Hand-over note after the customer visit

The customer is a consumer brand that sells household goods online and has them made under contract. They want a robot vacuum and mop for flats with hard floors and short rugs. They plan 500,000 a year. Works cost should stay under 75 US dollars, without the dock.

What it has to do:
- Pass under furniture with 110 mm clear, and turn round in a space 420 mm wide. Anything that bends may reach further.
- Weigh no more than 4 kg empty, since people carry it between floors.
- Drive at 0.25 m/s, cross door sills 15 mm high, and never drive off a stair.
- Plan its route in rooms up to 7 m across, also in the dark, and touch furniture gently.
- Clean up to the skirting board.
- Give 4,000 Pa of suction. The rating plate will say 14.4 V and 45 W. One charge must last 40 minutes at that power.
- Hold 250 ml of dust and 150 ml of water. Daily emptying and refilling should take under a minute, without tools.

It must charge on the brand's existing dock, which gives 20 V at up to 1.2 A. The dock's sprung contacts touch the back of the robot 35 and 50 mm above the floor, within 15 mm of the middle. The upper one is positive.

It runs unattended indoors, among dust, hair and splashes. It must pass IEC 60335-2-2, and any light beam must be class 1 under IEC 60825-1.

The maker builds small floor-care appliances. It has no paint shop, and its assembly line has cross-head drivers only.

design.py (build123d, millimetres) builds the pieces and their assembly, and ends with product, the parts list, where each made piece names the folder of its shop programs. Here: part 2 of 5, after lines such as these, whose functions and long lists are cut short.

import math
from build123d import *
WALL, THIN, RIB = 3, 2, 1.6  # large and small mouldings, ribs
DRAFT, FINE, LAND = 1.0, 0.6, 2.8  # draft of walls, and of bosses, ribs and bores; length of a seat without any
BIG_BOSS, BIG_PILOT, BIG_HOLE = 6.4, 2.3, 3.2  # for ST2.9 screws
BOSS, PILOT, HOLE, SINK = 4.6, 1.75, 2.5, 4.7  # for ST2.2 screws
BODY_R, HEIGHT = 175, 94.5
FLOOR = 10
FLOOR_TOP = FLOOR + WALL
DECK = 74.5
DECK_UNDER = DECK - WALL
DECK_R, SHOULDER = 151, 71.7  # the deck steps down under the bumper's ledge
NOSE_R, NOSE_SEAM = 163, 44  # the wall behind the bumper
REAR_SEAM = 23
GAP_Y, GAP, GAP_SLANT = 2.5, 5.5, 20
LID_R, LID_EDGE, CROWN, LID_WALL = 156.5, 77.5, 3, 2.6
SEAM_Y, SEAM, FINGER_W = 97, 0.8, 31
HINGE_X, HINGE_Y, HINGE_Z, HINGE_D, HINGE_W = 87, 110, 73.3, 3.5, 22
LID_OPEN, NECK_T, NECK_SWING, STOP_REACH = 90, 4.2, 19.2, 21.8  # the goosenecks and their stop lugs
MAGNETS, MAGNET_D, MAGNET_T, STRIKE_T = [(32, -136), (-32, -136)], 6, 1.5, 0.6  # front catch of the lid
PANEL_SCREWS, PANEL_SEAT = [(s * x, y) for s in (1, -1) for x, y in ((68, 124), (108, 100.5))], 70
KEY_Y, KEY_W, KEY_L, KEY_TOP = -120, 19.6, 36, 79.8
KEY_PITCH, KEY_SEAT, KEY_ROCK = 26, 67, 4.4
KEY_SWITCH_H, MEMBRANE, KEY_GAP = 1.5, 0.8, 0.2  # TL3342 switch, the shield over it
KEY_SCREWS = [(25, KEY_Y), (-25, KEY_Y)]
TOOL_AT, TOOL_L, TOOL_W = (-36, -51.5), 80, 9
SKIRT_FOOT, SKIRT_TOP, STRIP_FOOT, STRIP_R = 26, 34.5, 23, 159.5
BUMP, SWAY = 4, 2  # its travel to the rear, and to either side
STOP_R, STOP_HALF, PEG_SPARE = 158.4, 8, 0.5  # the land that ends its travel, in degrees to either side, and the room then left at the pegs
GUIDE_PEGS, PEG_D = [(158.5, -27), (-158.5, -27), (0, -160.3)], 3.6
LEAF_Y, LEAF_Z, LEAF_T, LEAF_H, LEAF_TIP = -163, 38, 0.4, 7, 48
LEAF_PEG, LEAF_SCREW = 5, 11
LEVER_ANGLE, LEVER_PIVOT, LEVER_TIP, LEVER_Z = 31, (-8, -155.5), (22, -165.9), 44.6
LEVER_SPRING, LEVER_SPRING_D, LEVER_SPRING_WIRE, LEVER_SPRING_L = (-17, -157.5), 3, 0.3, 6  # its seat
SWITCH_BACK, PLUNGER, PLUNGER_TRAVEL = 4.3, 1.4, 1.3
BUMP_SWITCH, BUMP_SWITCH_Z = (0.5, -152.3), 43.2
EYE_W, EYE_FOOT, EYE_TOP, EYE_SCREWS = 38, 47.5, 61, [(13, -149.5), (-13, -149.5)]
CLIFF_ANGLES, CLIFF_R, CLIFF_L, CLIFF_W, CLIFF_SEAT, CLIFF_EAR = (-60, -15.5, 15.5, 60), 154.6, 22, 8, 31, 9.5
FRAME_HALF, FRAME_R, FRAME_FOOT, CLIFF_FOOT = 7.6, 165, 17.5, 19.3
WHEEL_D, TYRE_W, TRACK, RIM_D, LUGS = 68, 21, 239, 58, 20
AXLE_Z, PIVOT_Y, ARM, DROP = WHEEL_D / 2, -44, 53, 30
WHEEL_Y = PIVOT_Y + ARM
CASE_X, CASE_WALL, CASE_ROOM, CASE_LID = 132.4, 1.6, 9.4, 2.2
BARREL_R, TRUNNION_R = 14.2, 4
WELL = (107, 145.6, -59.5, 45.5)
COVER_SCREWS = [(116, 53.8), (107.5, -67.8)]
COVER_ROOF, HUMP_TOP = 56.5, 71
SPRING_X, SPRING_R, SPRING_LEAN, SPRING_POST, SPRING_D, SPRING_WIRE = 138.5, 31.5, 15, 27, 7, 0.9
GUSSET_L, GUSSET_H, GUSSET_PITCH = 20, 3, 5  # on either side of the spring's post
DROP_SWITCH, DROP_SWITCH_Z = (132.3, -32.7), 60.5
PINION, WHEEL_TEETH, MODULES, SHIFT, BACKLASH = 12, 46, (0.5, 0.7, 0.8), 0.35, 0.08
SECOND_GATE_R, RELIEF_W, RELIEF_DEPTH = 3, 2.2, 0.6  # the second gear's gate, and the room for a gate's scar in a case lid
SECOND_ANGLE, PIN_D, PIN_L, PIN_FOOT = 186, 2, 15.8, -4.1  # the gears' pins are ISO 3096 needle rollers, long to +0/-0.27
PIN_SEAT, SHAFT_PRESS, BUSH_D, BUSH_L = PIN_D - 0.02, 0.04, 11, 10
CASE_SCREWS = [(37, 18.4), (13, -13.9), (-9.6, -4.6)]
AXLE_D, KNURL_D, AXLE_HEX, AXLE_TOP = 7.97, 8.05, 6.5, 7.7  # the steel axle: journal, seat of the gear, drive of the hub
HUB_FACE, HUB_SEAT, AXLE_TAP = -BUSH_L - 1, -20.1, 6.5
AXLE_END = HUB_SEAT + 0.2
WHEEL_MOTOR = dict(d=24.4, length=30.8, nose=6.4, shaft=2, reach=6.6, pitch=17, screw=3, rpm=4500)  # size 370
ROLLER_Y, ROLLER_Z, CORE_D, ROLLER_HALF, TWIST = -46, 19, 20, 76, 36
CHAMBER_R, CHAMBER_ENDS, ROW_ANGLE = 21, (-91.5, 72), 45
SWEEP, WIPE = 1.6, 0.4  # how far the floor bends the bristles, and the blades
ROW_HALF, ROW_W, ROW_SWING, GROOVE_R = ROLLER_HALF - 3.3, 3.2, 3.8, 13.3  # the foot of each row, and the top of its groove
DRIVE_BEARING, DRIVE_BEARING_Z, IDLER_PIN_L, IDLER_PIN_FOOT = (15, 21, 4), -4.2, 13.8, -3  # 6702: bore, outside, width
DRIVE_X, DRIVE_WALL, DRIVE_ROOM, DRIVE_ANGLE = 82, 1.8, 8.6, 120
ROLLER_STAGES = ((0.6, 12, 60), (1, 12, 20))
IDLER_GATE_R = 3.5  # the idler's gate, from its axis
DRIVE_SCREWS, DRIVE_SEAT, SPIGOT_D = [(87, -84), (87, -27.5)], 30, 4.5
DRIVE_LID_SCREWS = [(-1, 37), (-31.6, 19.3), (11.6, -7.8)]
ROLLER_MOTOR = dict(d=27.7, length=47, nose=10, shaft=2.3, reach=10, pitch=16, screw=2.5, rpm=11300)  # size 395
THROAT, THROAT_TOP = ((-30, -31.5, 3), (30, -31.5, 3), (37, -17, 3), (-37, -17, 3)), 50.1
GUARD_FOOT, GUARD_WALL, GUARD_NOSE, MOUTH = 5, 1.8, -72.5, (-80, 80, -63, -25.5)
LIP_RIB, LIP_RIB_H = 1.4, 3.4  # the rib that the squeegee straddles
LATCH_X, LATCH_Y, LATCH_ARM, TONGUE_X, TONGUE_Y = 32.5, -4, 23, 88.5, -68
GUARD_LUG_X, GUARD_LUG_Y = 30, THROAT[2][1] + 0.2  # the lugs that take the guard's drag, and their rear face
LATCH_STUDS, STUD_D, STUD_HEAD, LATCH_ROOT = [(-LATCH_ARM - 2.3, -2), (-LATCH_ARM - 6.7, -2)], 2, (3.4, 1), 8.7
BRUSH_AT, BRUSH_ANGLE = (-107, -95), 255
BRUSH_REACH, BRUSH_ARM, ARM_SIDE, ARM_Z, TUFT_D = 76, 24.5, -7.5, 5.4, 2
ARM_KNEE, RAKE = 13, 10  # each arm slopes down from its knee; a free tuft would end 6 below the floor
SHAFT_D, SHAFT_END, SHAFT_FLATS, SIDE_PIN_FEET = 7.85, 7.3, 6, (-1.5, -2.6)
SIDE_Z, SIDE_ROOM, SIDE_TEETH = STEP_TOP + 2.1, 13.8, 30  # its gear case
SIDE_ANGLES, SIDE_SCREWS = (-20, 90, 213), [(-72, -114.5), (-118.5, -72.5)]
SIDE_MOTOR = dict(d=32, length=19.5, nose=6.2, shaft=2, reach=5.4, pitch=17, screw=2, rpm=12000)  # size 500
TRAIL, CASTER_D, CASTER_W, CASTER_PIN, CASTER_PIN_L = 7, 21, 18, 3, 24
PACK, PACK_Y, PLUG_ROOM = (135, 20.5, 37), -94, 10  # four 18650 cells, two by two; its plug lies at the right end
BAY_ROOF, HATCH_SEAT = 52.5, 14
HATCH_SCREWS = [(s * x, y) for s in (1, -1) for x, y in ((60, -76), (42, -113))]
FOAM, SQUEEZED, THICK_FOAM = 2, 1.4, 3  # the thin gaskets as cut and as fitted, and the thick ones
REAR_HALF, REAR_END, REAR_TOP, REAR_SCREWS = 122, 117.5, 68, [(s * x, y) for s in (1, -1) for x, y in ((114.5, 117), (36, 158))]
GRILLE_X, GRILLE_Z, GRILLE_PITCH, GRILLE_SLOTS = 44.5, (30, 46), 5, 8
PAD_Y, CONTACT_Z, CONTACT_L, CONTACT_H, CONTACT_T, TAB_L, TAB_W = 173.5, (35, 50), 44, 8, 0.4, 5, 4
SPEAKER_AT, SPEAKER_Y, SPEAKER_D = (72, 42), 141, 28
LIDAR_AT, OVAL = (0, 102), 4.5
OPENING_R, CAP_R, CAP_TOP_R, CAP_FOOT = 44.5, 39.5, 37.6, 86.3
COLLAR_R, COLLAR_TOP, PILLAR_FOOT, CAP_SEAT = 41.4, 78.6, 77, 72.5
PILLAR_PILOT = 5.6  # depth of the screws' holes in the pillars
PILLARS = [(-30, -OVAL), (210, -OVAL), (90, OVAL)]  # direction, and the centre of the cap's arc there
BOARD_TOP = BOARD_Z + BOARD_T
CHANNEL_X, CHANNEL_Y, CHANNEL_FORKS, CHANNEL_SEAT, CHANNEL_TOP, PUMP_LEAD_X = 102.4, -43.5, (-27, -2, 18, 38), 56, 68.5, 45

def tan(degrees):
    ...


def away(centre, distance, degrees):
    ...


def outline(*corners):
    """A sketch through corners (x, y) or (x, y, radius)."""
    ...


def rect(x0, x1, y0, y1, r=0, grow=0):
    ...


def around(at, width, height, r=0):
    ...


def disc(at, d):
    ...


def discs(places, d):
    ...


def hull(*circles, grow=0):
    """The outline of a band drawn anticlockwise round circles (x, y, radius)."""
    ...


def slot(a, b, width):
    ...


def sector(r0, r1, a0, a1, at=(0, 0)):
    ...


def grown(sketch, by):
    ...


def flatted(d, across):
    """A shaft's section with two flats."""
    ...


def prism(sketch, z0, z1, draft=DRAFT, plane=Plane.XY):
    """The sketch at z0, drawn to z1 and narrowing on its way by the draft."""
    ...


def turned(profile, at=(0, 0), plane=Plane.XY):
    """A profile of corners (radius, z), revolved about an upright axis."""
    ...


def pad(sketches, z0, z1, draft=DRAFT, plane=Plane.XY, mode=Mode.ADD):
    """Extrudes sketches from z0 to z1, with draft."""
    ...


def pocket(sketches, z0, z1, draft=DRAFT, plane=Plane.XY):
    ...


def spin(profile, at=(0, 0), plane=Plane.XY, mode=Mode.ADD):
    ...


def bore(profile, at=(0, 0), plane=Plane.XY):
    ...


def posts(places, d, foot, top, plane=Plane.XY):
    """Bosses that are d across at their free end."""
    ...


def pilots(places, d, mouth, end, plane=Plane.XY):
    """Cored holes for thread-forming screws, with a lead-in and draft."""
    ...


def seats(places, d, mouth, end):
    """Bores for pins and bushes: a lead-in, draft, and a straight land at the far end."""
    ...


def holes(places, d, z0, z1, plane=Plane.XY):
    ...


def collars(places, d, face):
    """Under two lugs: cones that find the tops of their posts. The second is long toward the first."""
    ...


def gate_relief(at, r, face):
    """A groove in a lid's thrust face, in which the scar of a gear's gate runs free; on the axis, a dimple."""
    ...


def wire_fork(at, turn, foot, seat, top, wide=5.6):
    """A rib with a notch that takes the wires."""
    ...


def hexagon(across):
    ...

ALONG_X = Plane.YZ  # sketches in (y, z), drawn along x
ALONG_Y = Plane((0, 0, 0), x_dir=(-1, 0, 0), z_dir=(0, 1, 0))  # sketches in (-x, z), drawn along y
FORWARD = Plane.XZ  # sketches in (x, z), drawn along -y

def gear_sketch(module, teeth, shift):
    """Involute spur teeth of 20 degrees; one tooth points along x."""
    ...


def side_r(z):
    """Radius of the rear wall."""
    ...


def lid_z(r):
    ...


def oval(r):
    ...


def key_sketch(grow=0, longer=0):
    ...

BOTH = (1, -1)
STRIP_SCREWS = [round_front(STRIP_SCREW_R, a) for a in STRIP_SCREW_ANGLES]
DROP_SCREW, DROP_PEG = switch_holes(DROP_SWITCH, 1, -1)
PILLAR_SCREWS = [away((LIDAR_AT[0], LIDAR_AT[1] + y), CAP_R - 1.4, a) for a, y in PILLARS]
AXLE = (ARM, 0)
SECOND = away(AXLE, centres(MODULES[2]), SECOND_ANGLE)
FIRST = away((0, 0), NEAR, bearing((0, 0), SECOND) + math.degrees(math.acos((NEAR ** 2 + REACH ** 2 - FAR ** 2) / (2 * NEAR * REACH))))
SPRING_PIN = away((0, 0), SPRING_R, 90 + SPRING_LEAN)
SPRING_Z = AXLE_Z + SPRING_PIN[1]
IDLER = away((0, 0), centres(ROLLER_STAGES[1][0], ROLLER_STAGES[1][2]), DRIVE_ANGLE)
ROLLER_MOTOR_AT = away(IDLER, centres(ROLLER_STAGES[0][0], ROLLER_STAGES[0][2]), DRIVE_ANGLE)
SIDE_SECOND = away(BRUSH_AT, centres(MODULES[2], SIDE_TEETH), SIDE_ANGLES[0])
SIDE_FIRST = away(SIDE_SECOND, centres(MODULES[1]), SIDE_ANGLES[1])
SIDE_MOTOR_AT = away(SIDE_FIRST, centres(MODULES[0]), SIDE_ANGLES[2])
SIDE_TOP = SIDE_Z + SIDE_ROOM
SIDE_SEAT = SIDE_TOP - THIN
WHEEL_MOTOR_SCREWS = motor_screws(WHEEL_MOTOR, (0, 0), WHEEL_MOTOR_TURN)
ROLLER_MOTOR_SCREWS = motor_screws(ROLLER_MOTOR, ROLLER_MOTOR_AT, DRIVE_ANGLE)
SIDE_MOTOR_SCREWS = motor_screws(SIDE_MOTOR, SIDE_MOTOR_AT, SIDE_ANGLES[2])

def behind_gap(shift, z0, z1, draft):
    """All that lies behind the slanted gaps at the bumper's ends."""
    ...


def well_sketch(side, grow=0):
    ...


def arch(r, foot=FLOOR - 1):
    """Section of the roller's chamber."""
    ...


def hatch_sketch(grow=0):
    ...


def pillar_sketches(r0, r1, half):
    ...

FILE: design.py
def make_bumper_strip():
    with BuildPart() as strip:
        spin([(STRIP_R, STRIP_FOOT), (BODY_R - 0.85, STRIP_FOOT, 1.6), (BODY_R - 0.8, SKIRT_FOOT), (STRIP_R - 0.1, SKIRT_FOOT)])
        pad([sector(155.5, STRIP_R + 2, 270 + s * 76.5, 270 + s * 85) for s in BOTH], SKIRT_FOOT, STRIP_FOOT, 2)
        add(behind_gap(-GAP - 1, STRIP_FOOT - 1, SKIRT_FOOT + 1, -DRAFT), mode=Mode.SUBTRACT)
        # The land that takes a head-on blow into the chassis' nose
        pad(sector(STOP_R, STRIP_R + 2, 270 - STOP_HALF, 270 + STOP_HALF), STRIP_FOOT, SKIRT_FOOT, 2)
        # A guard frame round each cliff sensor
        for a in CLIFF_ANGLES:
            corner = math.sqrt(1 - math.sin(math.radians(FRAME_HALF)) ** 2)
            half, front = FRAME_R * math.sin(math.radians(FRAME_HALF)), -FRAME_R
            frame = outline((-half - 2, -STRIP_R * corner - 1), (-half + 2, front - 5.8, 8), (half - 2, front - 5.8, 8), (half + 2, -STRIP_R * corner - 1))
            pad(Rot(0, 0, a) * frame, STRIP_FOOT + 0.01, FRAME_FOOT, 14)
            pocket(Rot(0, 0, a) * rect(-half + 3.6, half - 3.6, front, -150, 4), FRAME_FOOT - 1, SKIRT_FOOT + 1, -DRAFT)
        # Relief at the wheel wells, screw holes, and diamonds for the guide pegs, which turn a push from the side rearward
        pocket([sector(150, STRIP_R + 2.8, 270 + s * 65, 270 + s * 75) for s in BOTH], SKIRT_FOOT + 1, FRAME_FOOT - 1, -DRAFT)
        diamond = hull(*((x, y, PEG_D / 2) for x, y in ((0, 0), (-SWAY, -BUMP / 2), (0, -BUMP - PEG_SPARE), (SWAY, -BUMP / 2))))
        pocket([*(Pos(*peg) * diamond for peg in GUIDE_PEGS), around(GUIDE_PEGS[2], PEG_D + 2.4, PEG_D + 0.4)], SKIRT_FOOT + 1, STRIP_FOOT - 1, 0)
        holes(STRIP_SCREWS, HOLE, STRIP_FOOT - 1, SKIRT_FOOT + 1)
        holes(STRIP_SCREWS, SINK, STRIP_FOOT - 1, STRIP_FOOT + 1.5)
    return strip.part


def crowned():
    """The shallow dome from which lid and rear panel are cut."""
    arcs = [Edge.make_three_point_arc(*((r, lid_z(r) - drop) for r in (0, edge / 2, edge))) for drop, edge in ((0, LID_R - 0.5), (LID_WALL, LID_R))]
    top, under = arcs[0] @ 1, arcs[1] @ 1
    corner = Vector(LID_R - 0.05, LID_EDGE - 0.45)
    return turned(Face(Wire([*arcs, Edge.make_line(arcs[0] @ 0, arcs[1] @ 0), Edge.make_line(top, corner), Edge.make_line(corner, under)])))


def gooseneck():
    """Section of a hinge arm, which swings up through the seam until its lug meets the deck from below."""
    rear, pin = SEAM_Y - SEAM / 2, HINGE_D / 2
    inner = HINGE_Y - rear
    top = lid_z(math.hypot(HINGE_X + HINGE_W / 2, SEAM_Y)) - 0.3
    stop, under, tip = HINGE_Y + HINGE_Z - DECK_UNDER, HINGE_Z - inner - NECK_T, HINGE_Z - STOP_REACH
    return outline((rear - 0.05, top), (rear + 0.15, HINGE_Z - inner, 10.2), (HINGE_Y - pin - 0.2, HINGE_Z - inner, 1),
                   (HINGE_Y - pin, HINGE_Z), (HINGE_Y + pin, HINGE_Z),
                   (HINGE_Y + pin + 0.7, HINGE_Z - 2.5), (HINGE_Y + pin + 0.9, under + 2.6), (stop + 3.2, under), (stop + 3.1, tip, 1.2),
                   (stop + 0.04, tip), (stop - 0.02, under), (rear - NECK_T + 0.1, under, 14.4), (rear - NECK_T - 0.2, top))


def make_lid():
    with BuildPart() as lid:
        add(crowned())
        rear = SEAM_Y - SEAM / 2
        pocket(rect(-200, 200, rear, 200), 70, 85, 0)
        # The rear edge has a rebate below, to swing past the panel
        add(Pos(0, 0, -1) * crowned() & prism(rect(-120, 120, rear - 0.7, rear + 1), 70, 85, 0), mode=Mode.SUBTRACT)
        pocket([oval(OPENING_R), key_sketch(0.5, 0.6)], 70, 85, 0)
        # Finger bevel under the front edge
        pocket(outline((-LID_R - 0.5, LID_EDGE - 1.1), (-LID_R - 0.5, DECK), (-LID_R + 4.5, DECK)), -FINGER_W / 2, FINGER_W / 2, 0, ALONG_X)
        # Rib on which it lies, seats of the strike plates, goosenecks with their pins on thicker pads
        pad(sector(DECK_R - 4, DECK_R - 2.6, 150, 390), LID_EDGE - 1, DECK)
        pad(discs(MAGNETS, 9), DECK + 0.1 + STRIKE_T, LID_EDGE - 1, 0)
        for s in BOTH:
            add(Pos(0, 0, -0.8) * crowned() & prism(around((s * HINGE_X, SEAM_Y - 13), HINGE_W + 8, 23, 3), 70, 85, 0))
            add(prism(gooseneck(), s * HINGE_X - HINGE_W, s * HINGE_X + HINGE_W, 0, ALONG_X) & prism(around((s * HINGE_X, HINGE_Y), HINGE_W, 60),
                                                                                                     LID_EDGE + 1, 50, FINE))
            pad(disc((HINGE_Y, HINGE_Z), HINGE_D), s * HINGE_X - HINGE_W / 2 - 3, s * HINGE_X + HINGE_W / 2 + 3, 0, ALONG_X)
    return lid.part


def make_rear_panel():
    with BuildPart() as panel:
        add(crowned())
        pocket(rect(-200, 200, -200, SEAM_Y + SEAM / 2), 70, 85, 0)
        pocket(oval(OPENING_R), 70, 85, 0)
        # A chamfer where each gooseneck passes
        edge, top = SEAM_Y + SEAM / 2, lid_z(math.hypot(HINGE_X - HINGE_W / 2, SEAM_Y))
        for s in BOTH:
            pocket(outline((edge - 0.1, top - 4), (edge + 0.85, top + 0.3), (edge - 0.1, top + 0.3)),
                   s * HINGE_X - HINGE_W / 2 - 0.5, s * HINGE_X + HINGE_W / 2 + 0.5, 0, ALONG_X)
        # Screw bosses and feet
        posts(PANEL_SCREWS, BOSS, LID_EDGE - 0.5, PANEL_SEAT)
        pilots(PANEL_SCREWS, PILOT, PANEL_SEAT, DECK + 1.5)
        pad([sector(LID_R - 3.4, LID_R - 2, 41, 139), *(rect(s * 50, s * 71, SEAM_Y + 3, SEAM_Y + 4.4) for s in BOTH)], LID_EDGE - 0.4, DECK)
    return panel.part


def make_lidar_cap():
    with BuildPart() as cap:
        lean = math.degrees(math.atan((CAP_R - CAP_TOP_R) / (HEIGHT - 0.8 - CAP_FOOT)))
        pad(oval(CAP_R), CAP_FOOT, HEIGHT - 0.8, lean)
        pad(oval(CAP_TOP_R), HEIGHT - 0.8, HEIGHT, 85)
        fillet([e for e in cap.edges() if abs(e.center().Z - (HEIGHT - 0.8)) < 0.01], 1)
        pocket(oval(CAP_R - 2.2), CAP_FOOT, HEIGHT - 2.6, lean)
        # Three pillars, each blended into the rim and cored for a screw
        half = [(2.7, CAP_FOOT - 2), (2.9, CAP_FOOT, 1.1), (4.2, CAP_FOOT), (4.2, CAP_FOOT + 0.5)]
        blend = prism(outline(*half, *((-c[0], *c[1:]) for c in half[::-1])), CAP_R - 2, CAP_R + 4, 0, ALONG_X)
        for sketch, (a, y) in zip(pillar_sketches(CAP_R - 4.2, CAP_R + 4, 4.3), PILLARS):
            slope = turned([(0, PILLAR_FOOT - 1), (CAP_R + 1.3, PILLAR_FOOT - 1), (CAP_R, CAP_FOOT), (CAP_TOP_R - 0.5, HEIGHT - 2), (0, HEIGHT - 2)],
                           (LIDAR_AT[0], LIDAR_AT[1] + y))
            add(prism(sketch, PILLAR_FOOT, HEIGHT - 1, -FINE).fuse(Pos(LIDAR_AT[0], LIDAR_AT[1] + y) * Rot(0, 0, a) * blend) & slope)
        pilots(PILLAR_SCREWS, PILOT, PILLAR_FOOT, PILLAR_FOOT + PILLAR_PILOT)
    return cap.part


def make_key():
    """A rocker on two torsion bars, with a plunger over each switch."""
    with BuildPart() as key:
        foot = KEY_SEAT - 1.4
        pad(key_sketch(0.1), foot, KEY_TOP, FINE)
        fillet(key.edges().group_by(Axis.Z)[-1], 0.7)
        pocket(key_sketch(-1.4), foot, KEY_TOP - 1.6, FINE)
        posts([(0, KEY_Y + s * KEY_PITCH / 2) for s in BOTH], 2.6, KEY_TOP - 1, BOARD_TOP + KEY_SWITCH_H + MEMBRANE + 2 * KEY_GAP)
        pad([*(rect(s * (KEY_W / 2 - 0.7), s * KEY_SCREWS[0][0], KEY_Y - 0.8, KEY_Y + 0.8) for s in BOTH), *discs(KEY_SCREWS, 6)], foot, KEY_SEAT, 0)
        holes(KEY_SCREWS, HOLE, foot - 1, KEY_SEAT + 1)
    return key.part

def make_front_window():
    """A hood of infrared-passing plastic behind the bumper's opening."""
    with BuildPart() as window:
        pad(rect(-EYE_W / 2, EYE_W / 2, -NOSE_R + 0.6, -153.5, 1.5), EYE_FOOT, EYE_TOP)
        pocket(rect(-EYE_W / 2 + 1.5, EYE_W / 2 - 1.5, -NOSE_R + 2.1, -150), EYE_FOOT, EYE_TOP - 1.5)
        pad([ear for s in BOTH for ear in (rect(s * 10, s * 20.5, -152.5, -146.5, 2), rect(s * (EYE_W / 2 - 1.4), s * 20.5, -157, -149))], EYE_FOOT, EYE_FOOT + 1.6, 0)
        holes(EYE_SCREWS, HOLE, EYE_FOOT - 1, EYE_FOOT + 3)
    return window.part


def leaf_corners():
    neck, head = LEAF_H / 2 - 1, LEAF_H / 2
    edge = [(1.5, head, 1), (16, head, 2), (22, neck, 2), (LEAF_TIP - 5, neck, 0.6), (LEAF_TIP - 4, head, 0.6), (LEAF_TIP, head, 1)]
    return [(x, -y, r) for x, y, r in edge] + edge[::-1]


def make_bumper_leaf():
    """Lies flat here; x runs from the nose outward."""
    with BuildPart() as leaf:
        pad(outline(*leaf_corners()), 0, LEAF_T, 0)
        pocket([disc((LEAF_PEG, 0), 2.2), disc((LEAF_SCREW, 0), HOLE)], -1, 1, 0)
    return leaf.part


def make_bumper_lever():
    """Its tip feels the bumper, its back presses the switch, its tail takes the spring; it is turned over for the other side."""
    with BuildPart() as lever:
        tip = (LEVER_TIP[0] - LEVER_PIVOT[0], LEVER_TIP[1] - LEVER_PIVOT[1])
        back = BUMP_SWITCH[1] - PLUNGER - LEVER_PIVOT[1]
        seat = (LEVER_SPRING[0] - LEVER_PIVOT[0], LEVER_SPRING[1] + LEVER_SPRING_L - LEVER_PIVOT[1])
        knee, elbow, tail = (10, back - 1.5), (-3.5, seat[1] + 1.5), (seat[0] - 1, seat[1] + 1.5)
        pad([disc((0, 0), 7.8), *(slot(a, b, 3) for a, b in (((2, knee[1]), knee), (knee, tip), ((-1.3, 2), elbow), (elbow, tail)))], -1.5, 1.5, 0)
        pad(rect(seat[0] - 0.7, seat[0] + 0.7, seat[1] - 1.6, seat[1] + 1), -0.7, 0.7, 0)
        holes([(0, 0)], BOSS + 0.25, -2, 2)
    return lever.part


def rear_cone(inset):
    return turned([(0, REAR_SEAM - 2), (side_r(REAR_SEAM - 2) - inset, REAR_SEAM - 2), (side_r(REAR_TOP + 2) - inset, REAR_TOP + 2), (0, REAR_TOP + 2)])


def make_rear_cover():
    """Exhaust grille at the right, speaker at the left, charge contacts between them."""
    with BuildPart() as cover:
        pad(rect(-REAR_HALF - 1, REAR_HALF + 1, REAR_SEAM, REAR_TOP), 105, 180, 0, ALONG_Y)
        end = [(REAR_HALF - 0.25, REAR_END - 17.5), (REAR_HALF + 0.1, REAR_END), (REAR_HALF - 1.3, REAR_END + 70)]
        add(prism(outline(*end, *((-x, y) for x, y in end[::-1])), REAR_SEAM - 1, REAR_TOP + 1, FINE), mode=Mode.INTERSECT)
        add(rear_cone(WALL), mode=Mode.SUBTRACT)
        speaker = (-SPEAKER_AT[0], SPEAKER_AT[1])
        pad(disc(speaker, SPEAKER_D + 2.6), SPEAKER_Y - 3, 170, -FINE, ALONG_Y)
        for x, y in REAR_SCREWS:
            pad(rect(-x - 3.4, -x + 3.4, REAR_SEAM - 1, REAR_SEAM + THIN - 0.03), y - 3, y + 20, -FINE, ALONG_Y)
        add(rear_cone(0), mode=Mode.INTERSECT)
        pocket(around((0, 140), 300, 100), REAR_SEAM - 3, REAR_SEAM, 0)
        add((prism(disc(speaker, SPEAKER_D - 1.4), SPEAKER_Y - 4, 170, FINE, ALONG_Y) & rear_cone(WALL)), mode=Mode.SUBTRACT)
        pocket(disc(speaker, SPEAKER_D + 0.25), SPEAKER_Y - 4, SPEAKER_Y, DRAFT, ALONG_Y)
        holes(REAR_SCREWS, HOLE, REAR_SEAM - 1, REAR_SEAM + 3)
        # Raised pad for the contacts
        field = rect(-CONTACT_L / 2, CONTACT_L / 2, CONTACT_Z[0] - CONTACT_H / 2, CONTACT_Z[1] + CONTACT_H / 2, 1, 3)
        add(prism(field, PAD_Y, 164, -8, ALONG_Y) - rear_cone(1))
        pocket(grown(field, -1.6), 160, PAD_Y - THIN, DRAFT, ALONG_Y)
        pocket([around((s * (CONTACT_L / 2 - 0.3), z), 1.2, TAB_W + 0.3) for s in BOTH for z in CONTACT_Z], PAD_Y + 1, PAD_Y - 3, 0, ALONG_Y)
        # Grilles
        for k in range(GRILLE_SLOTS):
            x = GRILLE_X + 2 + GRILLE_PITCH * k
            y = math.sqrt(side_r(GRILLE_Z[0]) ** 2 - (x - 2) ** 2)
            pocket(slot((x, GRILLE_Z[0] + 1.5), (x, GRILLE_Z[1] - 1.5), 3.2), y + 0.5, y - 9, DRAFT, ALONG_Y)
        pocket([disc((speaker[0] + 4 * i, speaker[1] + 4 * j), 2) for i in range(-2, 3) for j in range(-2, 3) if i * i + j * j < 6],
               165, SPEAKER_Y + 1, 0, ALONG_Y)
    return cover.part


def make_charge_contact(folded=True):
    """A strip whose two tabs go through the rear cover and are folded over behind it."""
    with BuildPart() as contact:
        outer, t = CONTACT_L / 2 - 0.3, CONTACT_T
        tab = [(outer, -TAB_L), (outer - t, -TAB_L)]
        if folded:
            end = outer - t - (TAB_L - THIN - t / 2)
            tab = [(outer, -THIN - t, t), (end, -THIN - t), (end, -THIN), (outer - t, -THIN)]
        half = [(outer, t, 2 * t), *tab, (outer - t, 0, t)]
        pad(outline(*half, *((-c[0], *c[1:]) for c in half[::-1])), -TAB_W / 2, TAB_W / 2, 0, FORWARD)
        pad(around((0, 0), CONTACT_L - 4, CONTACT_H, 1.5), 0, CONTACT_T, 0)
    return contact.part


def make_battery_hatch():
    with BuildPart() as hatch:
        pad(hatch_sketch(-0.3), FLOOR, HATCH_SEAT)
        pocket(hatch_sketch(-2), HATCH_SEAT, FLOOR + THIN)
        pad([*discs(HATCH_SCREWS, 7.6), *(around((x + PLUG_ROOM, PACK_Y), 1.4, PACK[1] - 2) for x in (-48, -16, 16, 48))], FLOOR + 1, HATCH_SEAT)
        holes(HATCH_SCREWS, SINK, FLOOR - 1, FLOOR + THIN)
        holes(HATCH_SCREWS, HOLE, FLOOR, HATCH_SEAT + 1)
    return hatch.part


def make_cleaning_tool():
    """Comb at one end, a hooked blade for hair at the other."""
    with BuildPart() as tool:
        pad(around((0, 0), TOOL_L, TOOL_W, 2), 0, 3)
        pocket([rect(-TOOL_L / 2 - 1, -TOOL_L / 2 + 9, y - 0.6, y + 0.6) for y in (-2.5, 0, 2.5)], 4, -1, 0)
        pocket(outline((TOOL_L / 2 - 22, TOOL_W / 2 + 1), (TOOL_L / 2 - 14, -1), (TOOL_L / 2 - 4, -1, 1.2), (TOOL_L / 2 - 4, 2, 1.2),
                       (TOOL_L / 2 - 12, 2), (TOOL_L / 2 - 14, TOOL_W / 2 + 1)), 4, -1, 0)
        pocket(rect(TOOL_L / 2 - 10.1, TOOL_L / 2 - 1.4, -3.3, 3.3), 4, 1.5, 0)
    return tool.part


# ---------------------------------------------------------------- gears and wheel units

def make_motor_pinion(module=MODULES[0], shaft=2):
    with BuildPart() as pinion:
        pad(gear_sketch(module, PINION, SHIFT), 0, 3.8, 0)
        seats([(0, 0)], shaft - SHAFT_PRESS, 0, 3.8)
    return pinion.part


def compound_gear(wheel_module, wheel_teeth, wheel_w, pinion_module, pinion_w):
    """A wheel from z = 0 with the next stage's pinion on top."""
    with BuildPart() as gear:
        pad(gear_sketch(wheel_module, wheel_teeth, -SHIFT), 0, wheel_w, 0)
        rim, hub = wheel_module * (wheel_teeth / 2 - 4.3), pinion_module * (PINION / 2 + 1.6)
        bore([(hub, wheel_w + 0.1), (hub + 0.2, wheel_w - 1), (rim - 0.2, wheel_w - 1), (rim, wheel_w + 0.1)])
        pad(gear_sketch(pinion_module, PINION, SHIFT), wheel_w, wheel_w + pinion_w, 0)
        holes([(0, 0)], PIN_D + 0.15, -1, wheel_w + pinion_w + 1)
        bore([(0, -0.1), (PIN_D / 2 + 0.5, -0.1), (0, PIN_D / 2 + 0.4)])
    return gear.part


def make_first_gear():
    return compound_gear(MODULES[0], WHEEL_TEETH, 2.8, MODULES[1], 4.5)


def make_second_gear():
    return compound_gear(MODULES[1], WHEEL_TEETH, 3.8, MODULES[2], 5.1)


def make_wheel_gear():
    """The last wheel, pressed on the axle's knurl as far as the floor of its bore."""
    with BuildPart() as gear:
        pad(gear_sketch(MODULES[2], WHEEL_TEETH, -SHIFT), 0.3, 4.8, 0)
        bore([(6.2, 4.9), (6.4, 2.6), (14.4, 2.6), (14.6, 4.9)])
        pad(disc((0, 0), 12.3), 2, CASE_ROOM - 0.2, FINE)
        seats([(0, 0)], KNURL_D - 0.09, 0.3, AXLE_TOP)
    return gear.part


def axle_profile(journal):
    """From the hub's end to the gear's."""
    r, corner = KNURL_D / 2, AXLE_HEX / math.sqrt(3)
    return [(0, AXLE_END), (corner - 0.6, AXLE_END), (corner, AXLE_END + 0.6), (corner, HUB_FACE), (journal / 2, HUB_FACE),
            *([(journal / 2, 0.3), (r, 0.3)] if journal < KNURL_D else []), (r, AXLE_TOP - 0.5), (r - 0.5, AXLE_TOP), (0, AXLE_TOP)]


def make_wheel_axle():
    """A knurl for the gear, a ground journal, and a hexagon for the hub with an M3 thread in its end."""
    with BuildPart() as axle:
        spin(axle_profile(AXLE_D))
        pocket((disc((0, 0), 12) - hexagon(AXLE_HEX)).face(), AXLE_END - 1, HUB_FACE, 0)
        bore([(0, AXLE_END), (1.5, AXLE_END), (1.5, AXLE_END + AXLE_TAP), (1.25, AXLE_END + AXLE_TAP), (1.25, AXLE_END + AXLE_TAP + 1.25), (0, AXLE_END + AXLE_TAP + 2)])
    return axle.part


def case_sketch(grow=0):
    return hull((0, 0, BARREL_R), (*SECOND, 18.8), (*AXLE, 21.2), (*FIRST, 14), grow=grow)


def make_left_gear_case():
    """The swinging arm: a barrel for the motor, the gear room, a boss for the axle and the spring's lever."""
    with BuildPart() as case:
        journal = WELL[0] + 0.3 - CASE_X
        pad(case_sketch(), CASE_ROOM, -CASE_WALL, FINE)
        pad(disc((0, 0), 2 * BARREL_R + 1.9), 0, journal, 0.8)
        pad(disc((0, 0), 2 * BARREL_R), journal, journal - 4.5, 0.8)
        pad(disc(AXLE, 15), -1, -BUSH_L, FINE)
        pad(discs([FIRST, SECOND], 4.8), -1, PIN_FOOT - 1.2, FINE)
        lever = hull((*away((0, 0), BARREL_R, 90 + SPRING_LEAN), 4), (*SPRING_PIN, 2.6))
        pad(lever, -CASE_WALL, 2.4, 0)
        # The spring's pin, with a nose that keeps the hook on, and a window under it
        on_pin, nose = Pos(*SPRING_PIN) * Rot(0, 0, SPRING_LEAN), SPRING_X - CASE_X + 1.2
        pad(disc(SPRING_PIN, 3.5), 2, nose + 1.4, FINE)
        pad(on_pin * rect(-2.4, 0, -0.9, 0.9), nose, nose + 1.4, 0)
        pocket(on_pin * rect(-3.5, -1.3, -1.1, 1.1), -CASE_WALL, nose, FINE)
        pocket(case_sketch(-CASE_WALL), CASE_ROOM, 0, FINE)
        pad(disc(FIRST, 4.4), 0, 1.7, 0)
        posts(CASE_SCREWS, 4.2, -0.5, CASE_ROOM)
        pocket(disc((0, 0), WHEEL_MOTOR["d"] + 0.7), journal - 4.5, -CASE_WALL, 0.55)
        holes([(0, 0)], WHEEL_MOTOR["nose"] + 0.1, -3, 1)
        holes(WHEEL_MOTOR_SCREWS, BIG_HOLE, -3, 1)
        bore([(0, 0.01), (BUSH_D / 2 + 0.3, 0.01), (BUSH_D / 2, -0.3), (BUSH_D / 2, -BUSH_L - 1), (0, -BUSH_L - 1)], AXLE)
        seats([FIRST], PIN_SEAT, 1.7, PIN_FOOT)
        seats([SECOND], PIN_SEAT, 0, PIN_FOOT)
        pilots(CASE_SCREWS, PILOT, CASE_ROOM, 0.5)
    return case.part


def lid_rim(arcs, wall, face):
    """Arcs (centre, the case's radius, from, to) under a lid, which locate it in its case."""
    pad([sector(r - wall - 1.55, r - wall - 0.05, a0, a1, centre) for centre, r, a0, a1 in arcs], face, face - 1.4, 10)


def make_left_case_lid():
    with BuildPart() as lid:
        face, shoulder = CASE_ROOM + CASE_LID, WELL[1] - 0.1 - CASE_X
        pad(case_sketch(), CASE_ROOM, face)
        pad(disc((0, 0), 11), face, shoulder, 0)
        pad(disc((0, 0), 2 * TRUNNION_R), shoulder, shoulder + 3.2, 0)
        pad(discs([FIRST, SECOND], 4.6), face, PIN_FOOT + PIN_L + 0.9, 0)
        lid_rim([((0, 0), BARREL_R, 105, 180), ((0, 0), BARREL_R, 232, 255), (AXLE, 21.2, -80, 70)], CASE_WALL, CASE_ROOM)
        pocket(disc((0, 0), 4.4), shoulder + 3.2, face - 0.4)
        seats([FIRST, SECOND], PIN_D + 0.06, CASE_ROOM, PIN_FOOT + PIN_L + 0.1)
        gate_relief(SECOND, SECOND_GATE_R, CASE_ROOM)
        gate_relief(AXLE, 0, CASE_ROOM)
        holes(CASE_SCREWS, HOLE, CASE_ROOM - 1, face + 1)
        holes(CASE_SCREWS, SINK - 0.3, face - 1, face + 1)
    return lid.part


def mirrored(part, plane):
    with BuildPart() as other:
        add(part)
        mirror(about=plane, mode=Mode.REPLACE)
    return other.part


def make_right_gear_case():
    return mirrored(make_left_gear_case(), Plane.XZ)


def make_right_case_lid():
    return mirrored(make_left_case_lid(), Plane.XZ)


def cover_room():
    x0 = WELL[0]
    low = prism(well_sketch(1, 0.2), AXLE_Z - 1, COVER_ROOF, FINE)
    return low.fuse(prism(hump(0), x0 - 1, 140, 0, ALONG_X) & prism(rect(x0 - 0.1, 131.7, -40, 60), AXLE_Z, HUMP_TOP, FINE))


def hump(grow):
    top, radius = HUMP_TOP - THIN + grow, WHEEL_D / 2 + 1 + grow
    return outline((WHEEL_Y - radius + 2, COVER_ROOF - 3), (WHEEL_Y - 15, top, 20), (WHEEL_Y + 15, top, 20), (WHEEL_Y + radius - 2, COVER_ROOF - 3))


def make_left_wheel_cover():
    """Closes the well and the arm's two bearings, stops the arm both ways, and carries spring and drop switch."""
    with BuildPart() as cover:
        x0, x1, y0, y1 = WELL
        roof = COVER_ROOF + THIN
        pad(well_sketch(1, WALL), AXLE_Z, roof, FINE)
        add(prism(hump(THIN), x0 - 4, 140, 0, ALONG_X) & prism(rect(x0 - WALL + 0.2, 133.8, -40, 60), AXLE_Z, HUMP_TOP + 1, FINE))
        pad([slot(at, (at[0], y), 9.6) for at, y in zip(COVER_SCREWS, (y1, y0))], AXLE_Z, AXLE_Z + WALL, 0)
        collars(COVER_SCREWS, BIG_BOSS - 0.6, AXLE_Z)
        for y in CHANNEL_FORKS:
            wire_fork((CHANNEL_X, y), 0, AXLE_Z, CHANNEL_SEAT, CHANNEL_TOP, 6.4)
        add(cover_room(), mode=Mode.SUBTRACT)
        pad(rect(135, x1 + 1, WHEEL_Y - 3, WHEEL_Y + 3), COVER_ROOF + 1, AXLE_Z + 21.2, 0)
        posts([DROP_SCREW], BOSS, roof - 1, DROP_SWITCH_Z)
        posts([DROP_PEG], 3.8, roof - 1, DROP_SWITCH_Z)
        pad(disc(DROP_SCREW, BOSS + 0.1), roof - 1, COVER_ROOF - 4, FINE)
        pad(disc(DROP_PEG, 2.1), DROP_SWITCH_Z - 1, DROP_SWITCH_Z + 2.8, 0)
        pilots([DROP_SCREW], PILOT, DROP_SWITCH_Z, COVER_ROOF - 5)
        # The spring's hook between two gussets, with a window under its nose
        pad(around((SPRING_X, SPRING_POST), 3.4, 4), roof - 1, SPRING_Z + 3.5, FINE)
        pad(rect(SPRING_X - 1.5, SPRING_X + 1.5, SPRING_POST, SPRING_POST + 3.4), SPRING_Z + 1, SPRING_Z + 3, 0)
        gusset = outline((SPRING_POST - GUSSET_L / 2, roof), (SPRING_POST + GUSSET_L / 2, roof),
                         (SPRING_POST + 5, roof + GUSSET_H), (SPRING_POST, roof + GUSSET_H))
        for s in BOTH:
            rib = prism(around((SPRING_X + s * GUSSET_PITCH / 2, SPRING_POST), THIN, GUSSET_L), roof, roof + GUSSET_H, FINE)
            add(rib & prism(gusset, x0, x1, 0, ALONG_X))
        pocket(rect(SPRING_X - 2, SPRING_X + 2, SPRING_POST + 2.05, SPRING_POST + 4.5), COVER_ROOF - 1, roof + GUSSET_H, 0)
        pocket([rect(CASE_X - 2.1, CASE_X + 2.9, PIVOT_Y - 11, PIVOT_Y + 9.75), rect(CASE_X, SPRING_X + 3.2, PIVOT_Y - 11, PIVOT_Y - 5.5)],
               COVER_ROOF - 1, roof + 1, 0)
        holes([(PIVOT_Y, AXLE_Z)], 2 * BARREL_R + 0.3, x0 - 5, x0 + 1, ALONG_X)
        holes([(PIVOT_Y, AXLE_Z)], 2 * TRUNNION_R + 0.3, x1 - 1, x1 + 4, ALONG_X)
        holes(COVER_SCREWS, BIG_HOLE, AXLE_Z - 1, AXLE_Z + 4)
    return cover.part


def make_right_wheel_cover():
    return mirrored(make_left_wheel_cover(), Plane.YZ)


TYRE_IN = TRACK / 2 - TYRE_W / 2 - CASE_X  # the wheel's inner face, along the axle


def rim_r(z):
    return RIM_D / 2 - (TYRE_IN + TYRE_W - z) * tan(FINE)


def make_wheel_hub():
    with BuildPart() as hub:
        inner, outer = TYRE_IN, TYRE_IN + TYRE_W
        spin([(0, HUB_SEAT), (4.8, HUB_SEAT), (5.1, inner), (rim_r(inner), inner), (rim_r(outer), outer),
              (rim_r(outer) - THIN, outer), (rim_r(inner) - THIN, inner + THIN, 1),
              (6.9, inner + THIN), (6.3, HUB_FACE), (0, HUB_FACE)])
        pad([Rot(0, 0, a) * rect(6, rim_r(inner) - 1, -0.6, 0.6) for a in range(0, 360, 60)], HUB_FACE - 1.6, inner + 1, -FINE)
        pocket(hexagon(AXLE_HEX + 0.1), HUB_FACE, HUB_SEAT, 0.55)
    return hub.part


def make_tyre():
    with BuildPart() as tyre:
        inner, middle, outer, r = TYRE_IN, TYRE_IN + TYRE_W / 2, TYRE_IN + TYRE_W, WHEEL_D / 2
        spin([(rim_r(inner), inner), (r - 0.5, inner, 1.2), (r, middle), (r - 0.5, outer, 1.2), (rim_r(outer), outer)])
        for face, end, stagger in ((inner - 0.1, middle - 0.6, 0), (outer + 0.1, middle + 0.6, 0.5)):
            pocket([Rot(0, 0, 360 * (k + stagger + 0.25) / LUGS) * outline((r - 2.2, -1.5), (r + 1, -2.2), (r + 1, 2.2), (r - 2.2, 1.5))
                    for k in range(LUGS)], face, end)
    return tyre.part


# ---------------------------------------------------------------- roller

def drive_sketch(grow=0):
    return hull((0, 0, 12.8), (*IDLER, 20.7), (*ROLLER_MOTOR_AT, 14.2), (*IDLER, 20.7), grow=grow)


def about_roller(r, foot):
    return Pos(-ROLLER_Y, -ROLLER_Z) * arch(r, foot)


def drive_lugs():
    return [(y - ROLLER_Y, x - DRIVE_X) for x, y in DRIVE_SCREWS]


def make_roller_gear_case():
    """Its floor and hood are the left end of the roller's chamber."""
    with BuildPart() as case:
        pad(drive_sketch(), 0, DRIVE_ROOM, 0.8)
        pad(drive_sketch(), 0, -DRIVE_WALL)
        hood = CHAMBER_ENDS[1] + 0.3 - DRIVE_X
        pad(about_roller(CHAMBER_R + 2.2, FLOOR_TOP + 0.2), 0, hood, FINE)
        pocket(about_roller(CHAMBER_R + 0.1, FLOOR), hood, -DRIVE_WALL, FINE)
        pad(rect(-CHAMBER_R + 0.2, CHAMBER_R - 0.2, FLOOR - ROLLER_Z, 0), 0, -DRIVE_WALL, 0)
        posts(DRIVE_LID_SCREWS, BOSS + 0.6, 0, DRIVE_ROOM)
        seat = DRIVE_SEAT - ROLLER_Z
        pad([rect(u + math.copysign(3.6, u), IDLER[0], seat - 0.02, seat + 2.42) for u, _ in drive_lugs()], 0, DRIVE_ROOM, 0.55)
        pad(disc((0, 0), DRIVE_BEARING[1] + 3.6), -1, DRIVE_BEARING_Z - 1.4, FINE)
        pad(disc(IDLER, 4.4), -1, IDLER_PIN_FOOT - 1.2, FINE)
        pocket(drive_sketch(-1.5), DRIVE_ROOM, 0, FINE)
        seats([(0, 0)], DRIVE_BEARING[1] - SHAFT_PRESS, 0, DRIVE_BEARING_Z)
        holes([(0, 0)], DRIVE_BEARING[1] - 2.4, DRIVE_BEARING_Z, DRIVE_BEARING_Z - 2)
        seats([IDLER], PIN_SEAT, 0, IDLER_PIN_FOOT)
        holes([ROLLER_MOTOR_AT], ROLLER_MOTOR["nose"] + 0.1, -3, 1)
        holes(ROLLER_MOTOR_SCREWS, 2.8, -3, 1)
        pilots(DRIVE_LID_SCREWS, PILOT, DRIVE_ROOM, 0.5)
        holes([(-u, w) for u, w in drive_lugs()], BIG_HOLE, seat - 1, seat + 3, ALONG_Y)
        holes([(-u, w) for u, w in drive_lugs()], SPIGOT_D + 0.1, seat - 1, seat + 1.1, ALONG_Y)
    return case.part


def make_roller_case_lid():
    with BuildPart() as lid:
        face = DRIVE_ROOM + THIN
        pad([drive_sketch(), *discs(DRIVE_LID_SCREWS, BOSS + 1)], DRIVE_ROOM, face, 0)
        pad(sector(5.2, 7.2, DRIVE_ANGLE + 125, DRIVE_ANGLE + 235), DRIVE_ROOM, 4.4, FINE)
        pad(disc(IDLER, 4.6), face, IDLER_PIN_FOOT + IDLER_PIN_L + 0.9, 0)
        lid_rim([((0, 0), 12.8, 245, 305), (ROLLER_MOTOR_AT, 14.2, DRIVE_ANGLE - 65, DRIVE_ANGLE + 65)], 1.5, DRIVE_ROOM)
        seats([IDLER], PIN_D + 0.06, DRIVE_ROOM, IDLER_PIN_FOOT + IDLER_PIN_L + 0.1)
        gate_relief(IDLER, IDLER_GATE_R, DRIVE_ROOM)
        holes(DRIVE_LID_SCREWS, HOLE, DRIVE_ROOM - 1, face + 1)
    return lid.part


def make_roller_pinion():
    return make_motor_pinion(ROLLER_STAGES[0][0], ROLLER_MOTOR["shaft"])


def make_roller_idler():
    return compound_gear(ROLLER_STAGES[0][0], ROLLER_STAGES[0][2], 3.6, ROLLER_STAGES[1][0], 4.6)


def make_roller_gear():
    """Its hollow shaft stands in the ball bearing, and ends in two prongs that take the roller's keys."""
    with BuildPart() as gear:
        r, ring, end = DRIVE_BEARING[0] / 2 + 0.015, DRIVE_BEARING_Z + DRIVE_BEARING[2], ROLLER_HALF - DRIVE_X
        pad(gear_sketch(ROLLER_STAGES[1][0], ROLLER_STAGES[1][2], -SHIFT), 4.2, 0.2)
        spin([(0, 1), (8.3, 1), (8.1, ring), (r, ring), (r, ring - LAND), (7.4, end), (7.3, end - 3.7), (7, end - 4), (0, end - 4)])
        pocket(disc((0, 0), 10.4), end - 4, 2.4)
        pocket(around((0, 0), 20, 2.8), end - 4.1, end + 0.1, FINE)
    return gear.part


def roller_bores():
    """The two cores that hollow the roller."""
    driven = prism(disc((0, 0), 14.9), ROLLER_HALF, 1, 0.8, ALONG_X)
    keys = [prism(rect(s * 4.6, s * 9, -1.2, 1.2), ROLLER_HALF, 1, -FINE, ALONG_X) for s in BOTH]
    idle = turned([(0, -ROLLER_HALF), (8.3, -ROLLER_HALF), (8.05, -ROLLER_HALF + 0.3), (8.05, -ROLLER_HALF + 5), (7.2, -ROLLER_HALF + 5), (6.3, -1), (0, -1)],
                  plane=ALONG_X)
    return [driven.cut(*keys), idle]


def vee(width, half):
    """Plan of a row's foot: across the roller, and along it."""
    edge = [(ROW_SWING * (2 * abs(x) / ROW_HALF - 1), x) for x in (-half, 0, half)]
    return outline(*((y + width / 2, x) for y, x in edge), *((y - width / 2, x) for y, x in edge[::-1]))


def drum_of(r):
    return prism(disc((0, 0), 2 * r), -ROLLER_HALF, ROLLER_HALF, 0)


def make_roller_core():
    """Four V-shaped grooves between two flanges take the feet of the blades and bristle rows."""
    with BuildPart() as core:
        rim = GROOVE_R + 0.3
        flange = [(CORE_D / 2, ROLLER_HALF - 2.8), (rim, ROLLER_HALF - 2.4), (rim, ROLLER_HALF - 0.2), (CORE_D / 2 - 1, ROLLER_HALF), (0, ROLLER_HALF)]
        spin([*((r, -x) for r, x in flange[::-1]), *flange], plane=ALONG_X)
        ridge = prism(vee(ROW_W + 2.9, ROLLER_HALF - 1.5), 6, 15, FINE, ALONG_X) & drum_of(GROOVE_R)
        walls = (ridge - prism(vee(ROW_W + 0.04, ROW_HALF + 0.1), 7, 15, -FINE, ALONG_X)).solid()
        mouth = walls.faces().filter_by(GeomType.CYLINDER)[0].inner_wires()[0]
        walls = walls.chamfer(0.3, None, mouth.edges().sort_by(SortBy.LENGTH)[2:])  # lead-in along both sides
        add([ALONG_X.location * Rot(0, 0, a) * walls for a in range(0, 360, 90)])
        add(roller_bores(), mode=Mode.SUBTRACT)
    return core.part


def chevron(root, tip, r):
    """A fin that runs as a right and a left helix from the roller's middle, on a foot that fits the core's groove."""
    with BuildPart() as row:
        fin = outline((GROOVE_R - 1.3, -root), (r, -tip), (r, tip), (GROOVE_R - 1.3, root))
        add(Solid.extrude_linear_with_rotation(fin.rotate(Axis.Z, -TWIST / 2), (0, 0, 0), (0, 0, ROW_HALF), TWIST))
        mirror(about=Plane.XY)
        add(prism(vee(ROW_W, ROW_HALF), 7, 15, 0, ALONG_X) & (drum_of(GROOVE_R + 0.2) - drum_of(CORE_D / 2)))
    return row.part


def make_roller_blade():
    return chevron(1, 0.5, ROLLER_Z + WIPE)


def make_bristle_row():
    return chevron(1.05, 1.2, ROLLER_Z + SWEEP)


def make_roller_end_block():
    """Closes the chamber's right end, and pulls out of the roller's bearing to free hair; z runs toward the roller."""
    with BuildPart() as block:
        pad(about_roller(CHAMBER_R - 0.15, FLOOR), -7, -1.5, FINE)
        pocket(about_roller(CHAMBER_R - 2, FLOOR + 1.8), -7, -3.4, FINE)
        pad(disc((0, 0), 10), -2, 0, 0)
        spin([(0, 0), (3.94, 0), (3.94, 4.6), (3.6, 5), (0, 5)])
        pocket(disc((0, 0), 4.6), -4, 3.2)
    return block.part


def guard_sketch():
    return outline((-99.5, -6.5, 3), (-99.5, -60, 5), (-93.5, GUARD_NOSE, 4), (93.5, GUARD_NOSE, 4), (99.5, -60, 5),
                   (99.5, -6.5, 3), (73, -6.5, 2), (69, 1.5, 3), (-69, 1.5, 3), (-73, -6.5, 2))


def mouth_room(grow):
    """Plan of the wall that shuts the mouth and the throat off from the rest of the guard."""
    x, rear, throat = MOUTH[1] + 0.4 + grow, MOUTH[3] + 3.9 + grow, THROAT[2][1] + 0.9 + grow
    half = [(x, TONGUE_Y - 1), (x, rear), (38 + grow, rear), (38 + grow, throat)]
    return outline(*half, *((-x, y) for x, y in half[::-1]))


def make_brush_guard(staked=True):
    with BuildPart() as guard:
        top = GUARD_FOOT + GUARD_WALL
        pad(guard_sketch(), FLOOR, FLOOR - 1.4)
        pad(grown(guard_sketch(), -1.4 * tan(DRAFT)), FLOOR - 1.4, GUARD_FOOT, 18)
        pocket(grown(guard_sketch(), -1.7), FLOOR, top, 12)
        # The wall round the mouth, and the back of the ramp, close on the chassis' floor
        add(prism(mouth_room(RIB), top - 1, FLOOR, FINE) - prism(mouth_room(0), top - 1, FLOOR, -FINE))
        back = outline((GUARD_NOSE, FLOOR), (GUARD_NOSE, top - 1), (MOUTH[2] - 0.4, top - 1), (MOUTH[2] - 0.4, top), (TONGUE_Y + 0.3, FLOOR - 1), (TONGUE_Y + 0.2, FLOOR))
        add(prism(back, -100, 100, 0, ALONG_X) & prism(grown(guard_sketch(), -1.2), top - 1, FLOOR, 0))
        pocket(rect(-110, 110, TONGUE_Y - 6, TONGUE_Y - 0.9), FLOOR + 1, FLOOR - 0.4, 0)
        pocket(Pos(ROLLER_Y, ROLLER_Z) * drive_sketch(0.15), MOUTH[1] - 1, DRIVE_X + DRIVE_ROOM + THIN + 0.4, 0, ALONG_X)
        # A lip behind the end block, and the squeegee's rib
        pad(rect(-ROLLER_HALF - 9, -ROLLER_HALF - 7.2, ROLLER_Y - 10, ROLLER_Y + 10), top - 1, FLOOR + 3, FINE)
        pad(rect(MOUTH[0] - 1, MOUTH[1] + 1, MOUTH[3], MOUTH[3] + LIP_RIB), top - 1, GUARD_FOOT + LIP_RIB_H, 0)
        x0, x1, y0, y1 = MOUTH
        pocket(outline((x0, y1), (x0, y0 + 6), (x0 + 6, y0), (x1 - 6, y0), (x1, y0 + 6), (x1, y1)), GUARD_FOOT - 1, FLOOR + 1, 0)
        for s in BOTH:
            # A tongue that hooks over the chassis' floor, with a window under it
            pad(rect(s * TONGUE_X - 3, s * TONGUE_X + 3, TONGUE_Y + 0.15, TONGUE_Y + 2.5), top - 1, FLOOR_TOP + 2, FINE)
            pad(rect(s * TONGUE_X - 2.8, s * TONGUE_X + 2.8, TONGUE_Y - 1.4, TONGUE_Y + 1), FLOOR_TOP + 0.2, FLOOR_TOP + 1.8, 0)
            pocket(rect(s * TONGUE_X - 3.3, s * TONGUE_X + 3.3, TONGUE_Y - 1.8, TONGUE_Y + 0.4), GUARD_FOOT - 1, FLOOR_TOP + 0.2, FINE)
            # A lug with a lead-in, which bears on the throat's rear wall and so keeps the tongue hooked
            lug = outline((-3.5, top - 1), (1.5, top - 1), (1.5, FLOOR), (0, FLOOR), (0, FLOOR + 1.8), (-0.8, FLOOR_TOP), (-3.3, FLOOR_TOP))
            add(Pos(s * GUARD_LUG_X, GUARD_LUG_Y) * (prism(lug, -2, 2, 0, ALONG_X) & prism(around((0, 0), 2.6, 8), top - 1, FLOOR_TOP + 1, FINE)))
            # Finger window of a latch, and its two studs, which are staked over with heat
            pocket(rect(s * LATCH_X - 6, s * LATCH_X + 6, LATCH_Y - 8, LATCH_Y + 2.4, 2), GUARD_FOOT - 1, top + 0.1, 0)
            studs, (head, high) = [(s * LATCH_X + x, LATCH_Y + y) for x, y in LATCH_STUDS], STUD_HEAD
            pad(discs(studs, STUD_D), top - 1, LATCH_ROOT, 0)
            if staked:
                pad(discs(studs, head), LATCH_ROOT, LATCH_ROOT + high, 0)
            else:
                pad(discs(studs, STUD_D), LATCH_ROOT, LATCH_ROOT + high * (head / STUD_D) ** 2, FINE)
        # The ramp on which it rides up sills and rugs
        pocket(outline((GUARD_NOSE - 1, FLOOR - 0.8), (GUARD_NOSE - 1, GUARD_FOOT), (y0 - 0.8, GUARD_FOOT)), -110, 110, 0, ALONG_X)
    return guard.part


def make_guard_latch():
    """A sprung arm with a finger tab below and a barb above."""
    with BuildPart() as latch:
        foot, top = GUARD_FOOT + GUARD_WALL, FLOOR - 0.3
        pad(around((-LATCH_ARM - 4, -2), 11, 5.4, 1), foot, LATCH_ROOT, 0)
        holes(LATCH_STUDS, STUD_D + 0.1, foot - 1, top + 1)
        pad([rect(-LATCH_ARM, -3, -3.3, -0.9), rect(-4, 4, -5, 0)], foot + 0.3, top, 0)
        pad(rect(-3.8, 3.8, -4.8, -1.8), foot + 1, GUARD_FOOT + 0.1, 0)
        pad(outline((-1.8, top - 1), (0, top - 1), (0, FLOOR_TOP + 0.2), (0.95, FLOOR_TOP + 0.2), (0.95, FLOOR_TOP + 0.5),
                    (-0.3, FLOOR_TOP + 1.8), (-1.6, FLOOR_TOP + 1.8)), -3, 3, 0, ALONG_X)
    return latch.part


SQUEEGEE = [(3.6, GUARD_WALL), (3.6, FLOOR - GUARD_FOOT), (-1.2, FLOOR - GUARD_FOOT), (-1.2, 0), (-2.6, -GUARD_FOOT), (-1.7, -GUARD_FOOT), (0.04, 0),
            (0.04, LIP_RIB_H), (LIP_RIB - 0.04, LIP_RIB_H), (LIP_RIB - 0.04, GUARD_WALL)]


def make_squeegee():
    """Its root straddles the guard's rib, and the chassis holds it down; its lip folds back over edges."""
    with BuildPart() as lip:
        pad(outline(*SQUEEGEE), MOUTH[0] + 1, MOUTH[1] - 1, 0, ALONG_X)
    return lip.part


def make_throat_seal():
    with BuildPart() as seal:
        pad(grown(outline(*THROAT), 2.7), 0, 2 * FOAM, 0)
        pocket(grown(outline(*THROAT), -0.9), -1, 5, 0)
    return seal.part

# ---------------------------------------------------------------- side brush

def side_sketch(grow=0):
    return hull((*BRUSH_AT, 14.8), (*SIDE_SECOND, 18.8), (*SIDE_FIRST, 14), (*SIDE_MOTOR_AT, 13), grow=grow)


def side_lugs():
    return [slot(at, centre, 7) for at, centre in zip(SIDE_SCREWS, (SIDE_SECOND, SIDE_MOTOR_AT))]


def make_side_gear_case():
    with BuildPart() as case:
        pad(side_sketch(), SIDE_TOP, SIDE_Z - CASE_WALL, FINE)
        pad(side_lugs(), SIDE_SEAT, SIDE_TOP, 0)
        pad(disc(BRUSH_AT, 12.6), SIDE_Z - 1, 15.2, FINE)
        pocket(side_sketch(-CASE_WALL), SIDE_TOP, SIDE_Z, FINE)
        posts([SIDE_FIRST], 4.4, SIDE_Z - 1, SIDE_Z + 5.1)
        for place, foot in zip((SIDE_FIRST, SIDE_SECOND), SIDE_PIN_FEET):
            pad(disc(place, 4.4), SIDE_Z - 1, SIDE_Z + foot - 1, FINE)
        pilots([BRUSH_AT], SHAFT_D + 0.2, SIDE_Z, 15.2)
        seats([SIDE_FIRST], PIN_SEAT, SIDE_Z + 5.1, SIDE_Z + SIDE_PIN_FEET[0])
        seats([SIDE_SECOND], PIN_SEAT, SIDE_Z, SIDE_Z + SIDE_PIN_FEET[1])
        holes(SIDE_SCREWS, BIG_HOLE, SIDE_SEAT - 1, SIDE_TOP + 1)
    return case.part


def make_side_case_lid():
    with BuildPart() as lid:
        pad([side_sketch(), *side_lugs()], SIDE_TOP, SIDE_TOP + CASE_WALL, 0)
        pad(disc(SIDE_SECOND, 4.4), SIDE_TOP + 1, SIDE_Z + 9.3, FINE)
        pad(disc(SIDE_FIRST, 4.4), SIDE_TOP + 1, SIDE_Z + 12.8, 0)
        pad(disc(away(BRUSH_AT, 6, 180), 2.6), SIDE_TOP + 1, SIDE_Z + 5, FINE)
        lid_rim([(BRUSH_AT, 14.8, 170, 250), (SIDE_MOTOR_AT, 13, 130, 165), (SIDE_SECOND, 18.8, -80, 0)], CASE_WALL, SIDE_TOP)
        seats([SIDE_FIRST], PIN_D + 0.06, SIDE_Z + 12.8, SIDE_Z + SIDE_PIN_FEET[0] + PIN_L + 0.1)
        seats([SIDE_SECOND], PIN_D + 0.06, SIDE_Z + 9.3, SIDE_Z + SIDE_PIN_FEET[1] + PIN_L + 0.1)
        holes([SIDE_MOTOR_AT], SIDE_MOTOR["nose"] + 0.1, SIDE_TOP - 1, SIDE_TOP + 3)
        holes(SIDE_MOTOR_SCREWS, 2.3, SIDE_TOP - 1, SIDE_TOP + 3)
        holes(SIDE_SCREWS, BIG_HOLE, SIDE_TOP - 1, SIDE_TOP + 3)
    return lid.part


def make_side_gear():
    """The last wheel, in one with the brush's shaft."""
    with BuildPart() as gear:
        pad(gear_sketch(MODULES[2], SIDE_TEETH, -SHIFT), SIDE_Z + 0.2, SIDE_Z + 4.7, 0)
        bore([(3.6, SIDE_Z + 0.1), (3.6, SIDE_Z + 0.2), (4.2, SIDE_Z + 0.2), (4.4, SIDE_Z + 2.2), (8.2, SIDE_Z + 2.2), (8.4, SIDE_Z + 0.1)])
        pad(disc((0, 0), SHAFT_D), SIDE_Z + 1, 14.6, FINE)
        pad(flatted(SHAFT_END, SHAFT_FLATS), 14.6, 8.4, FINE)
        pocket(disc((0, 0), 4.4), SIDE_Z + 4.7, 18, FINE)
        pilots([(0, 0)], BIG_PILOT, 8.4, 19)
    return gear.part


def arm_z(x):
    return ARM_Z - (x - ARM_KNEE) * tan(RAKE)


def raked(section, x0, x1, turn=0):
    """A section about an arm's middle line, drawn down its slope."""
    start = ALONG_X.location * Pos(ARM_SIDE, arm_z(x0), x0) * section
    return Rot(0, 0, turn) * Solid.extrude(start, (x1 - x0, 0, arm_z(x1) - arm_z(x0)))


def tuft_holes(length=BRUSH_ARM + 1):
    return [raked(disc((0, 0), TUFT_D), BRUSH_ARM - 7, length, a) for a in (0, 120, 240)]


def make_side_brush():
    with BuildPart() as brush:
        spin([(0, 6.2), (3.3, 6.2), (3.5, 2), (11.8, 2, 1), (12.5, ARM_Z), (12.3, 7.5, 2), (6.8, 8), (6.6, 14.6), (0, 14.6)])
        bore([(6.8, 8.1), (6.9, 4.2), (9.9, 4.2), (10.1, 8.1)])
        sleeve = outline((-2.6, 0), (-2.4, -1.9, 1), (2.4, -1.9, 1), (2.6, 0), (2.4, 1.9, 1), (-2.4, 1.9, 1))
        for a in (0, 120, 240):
            pad(Pos(ARM_SIDE, ARM_Z) * sleeve, 4, ARM_KNEE, 0, ALONG_X.rotated((0, 0, a)))
            add(raked(sleeve, ARM_KNEE, BRUSH_ARM, a))
        add(tuft_holes(), mode=Mode.SUBTRACT)
        pocket(flatted(SHAFT_END + 0.04, SHAFT_FLATS + 0.04), 14.6, 8.4, FINE)
        holes([(0, 0)], BIG_HOLE, 5, 9)
    return brush.part


def make_tuft():
    """Nylon bristles: straight when free; drawn as the floor bends them, fanned out and trailing."""
    with BuildPart() as tuft:
        for x, y, z, wide, high in ((BRUSH_ARM, 0, arm_z(BRUSH_ARM), 4, 2.4), (41, 2.2, 1.4, 5.2, 2.2), (58, 3, 0.7, 7, 1.8), (BRUSH_REACH, 2, 0.3, 10.5, 1.2)):
            with BuildSketch(ALONG_X.offset(x)), Locations((ARM_SIDE + y, z)):
                Ellipse(wide / 2, high / 2)
        loft()
        add(tuft_holes(BRUSH_ARM + 0.3)[0])
    return tuft.part


# ---------------------------------------------------------------- caster

def caster_pocket():
    return prism(around((0, TRAIL), CASTER_W + 1.6, CASTER_D + 1.8, 3), 5, CASTER_D + 2.4, FINE)
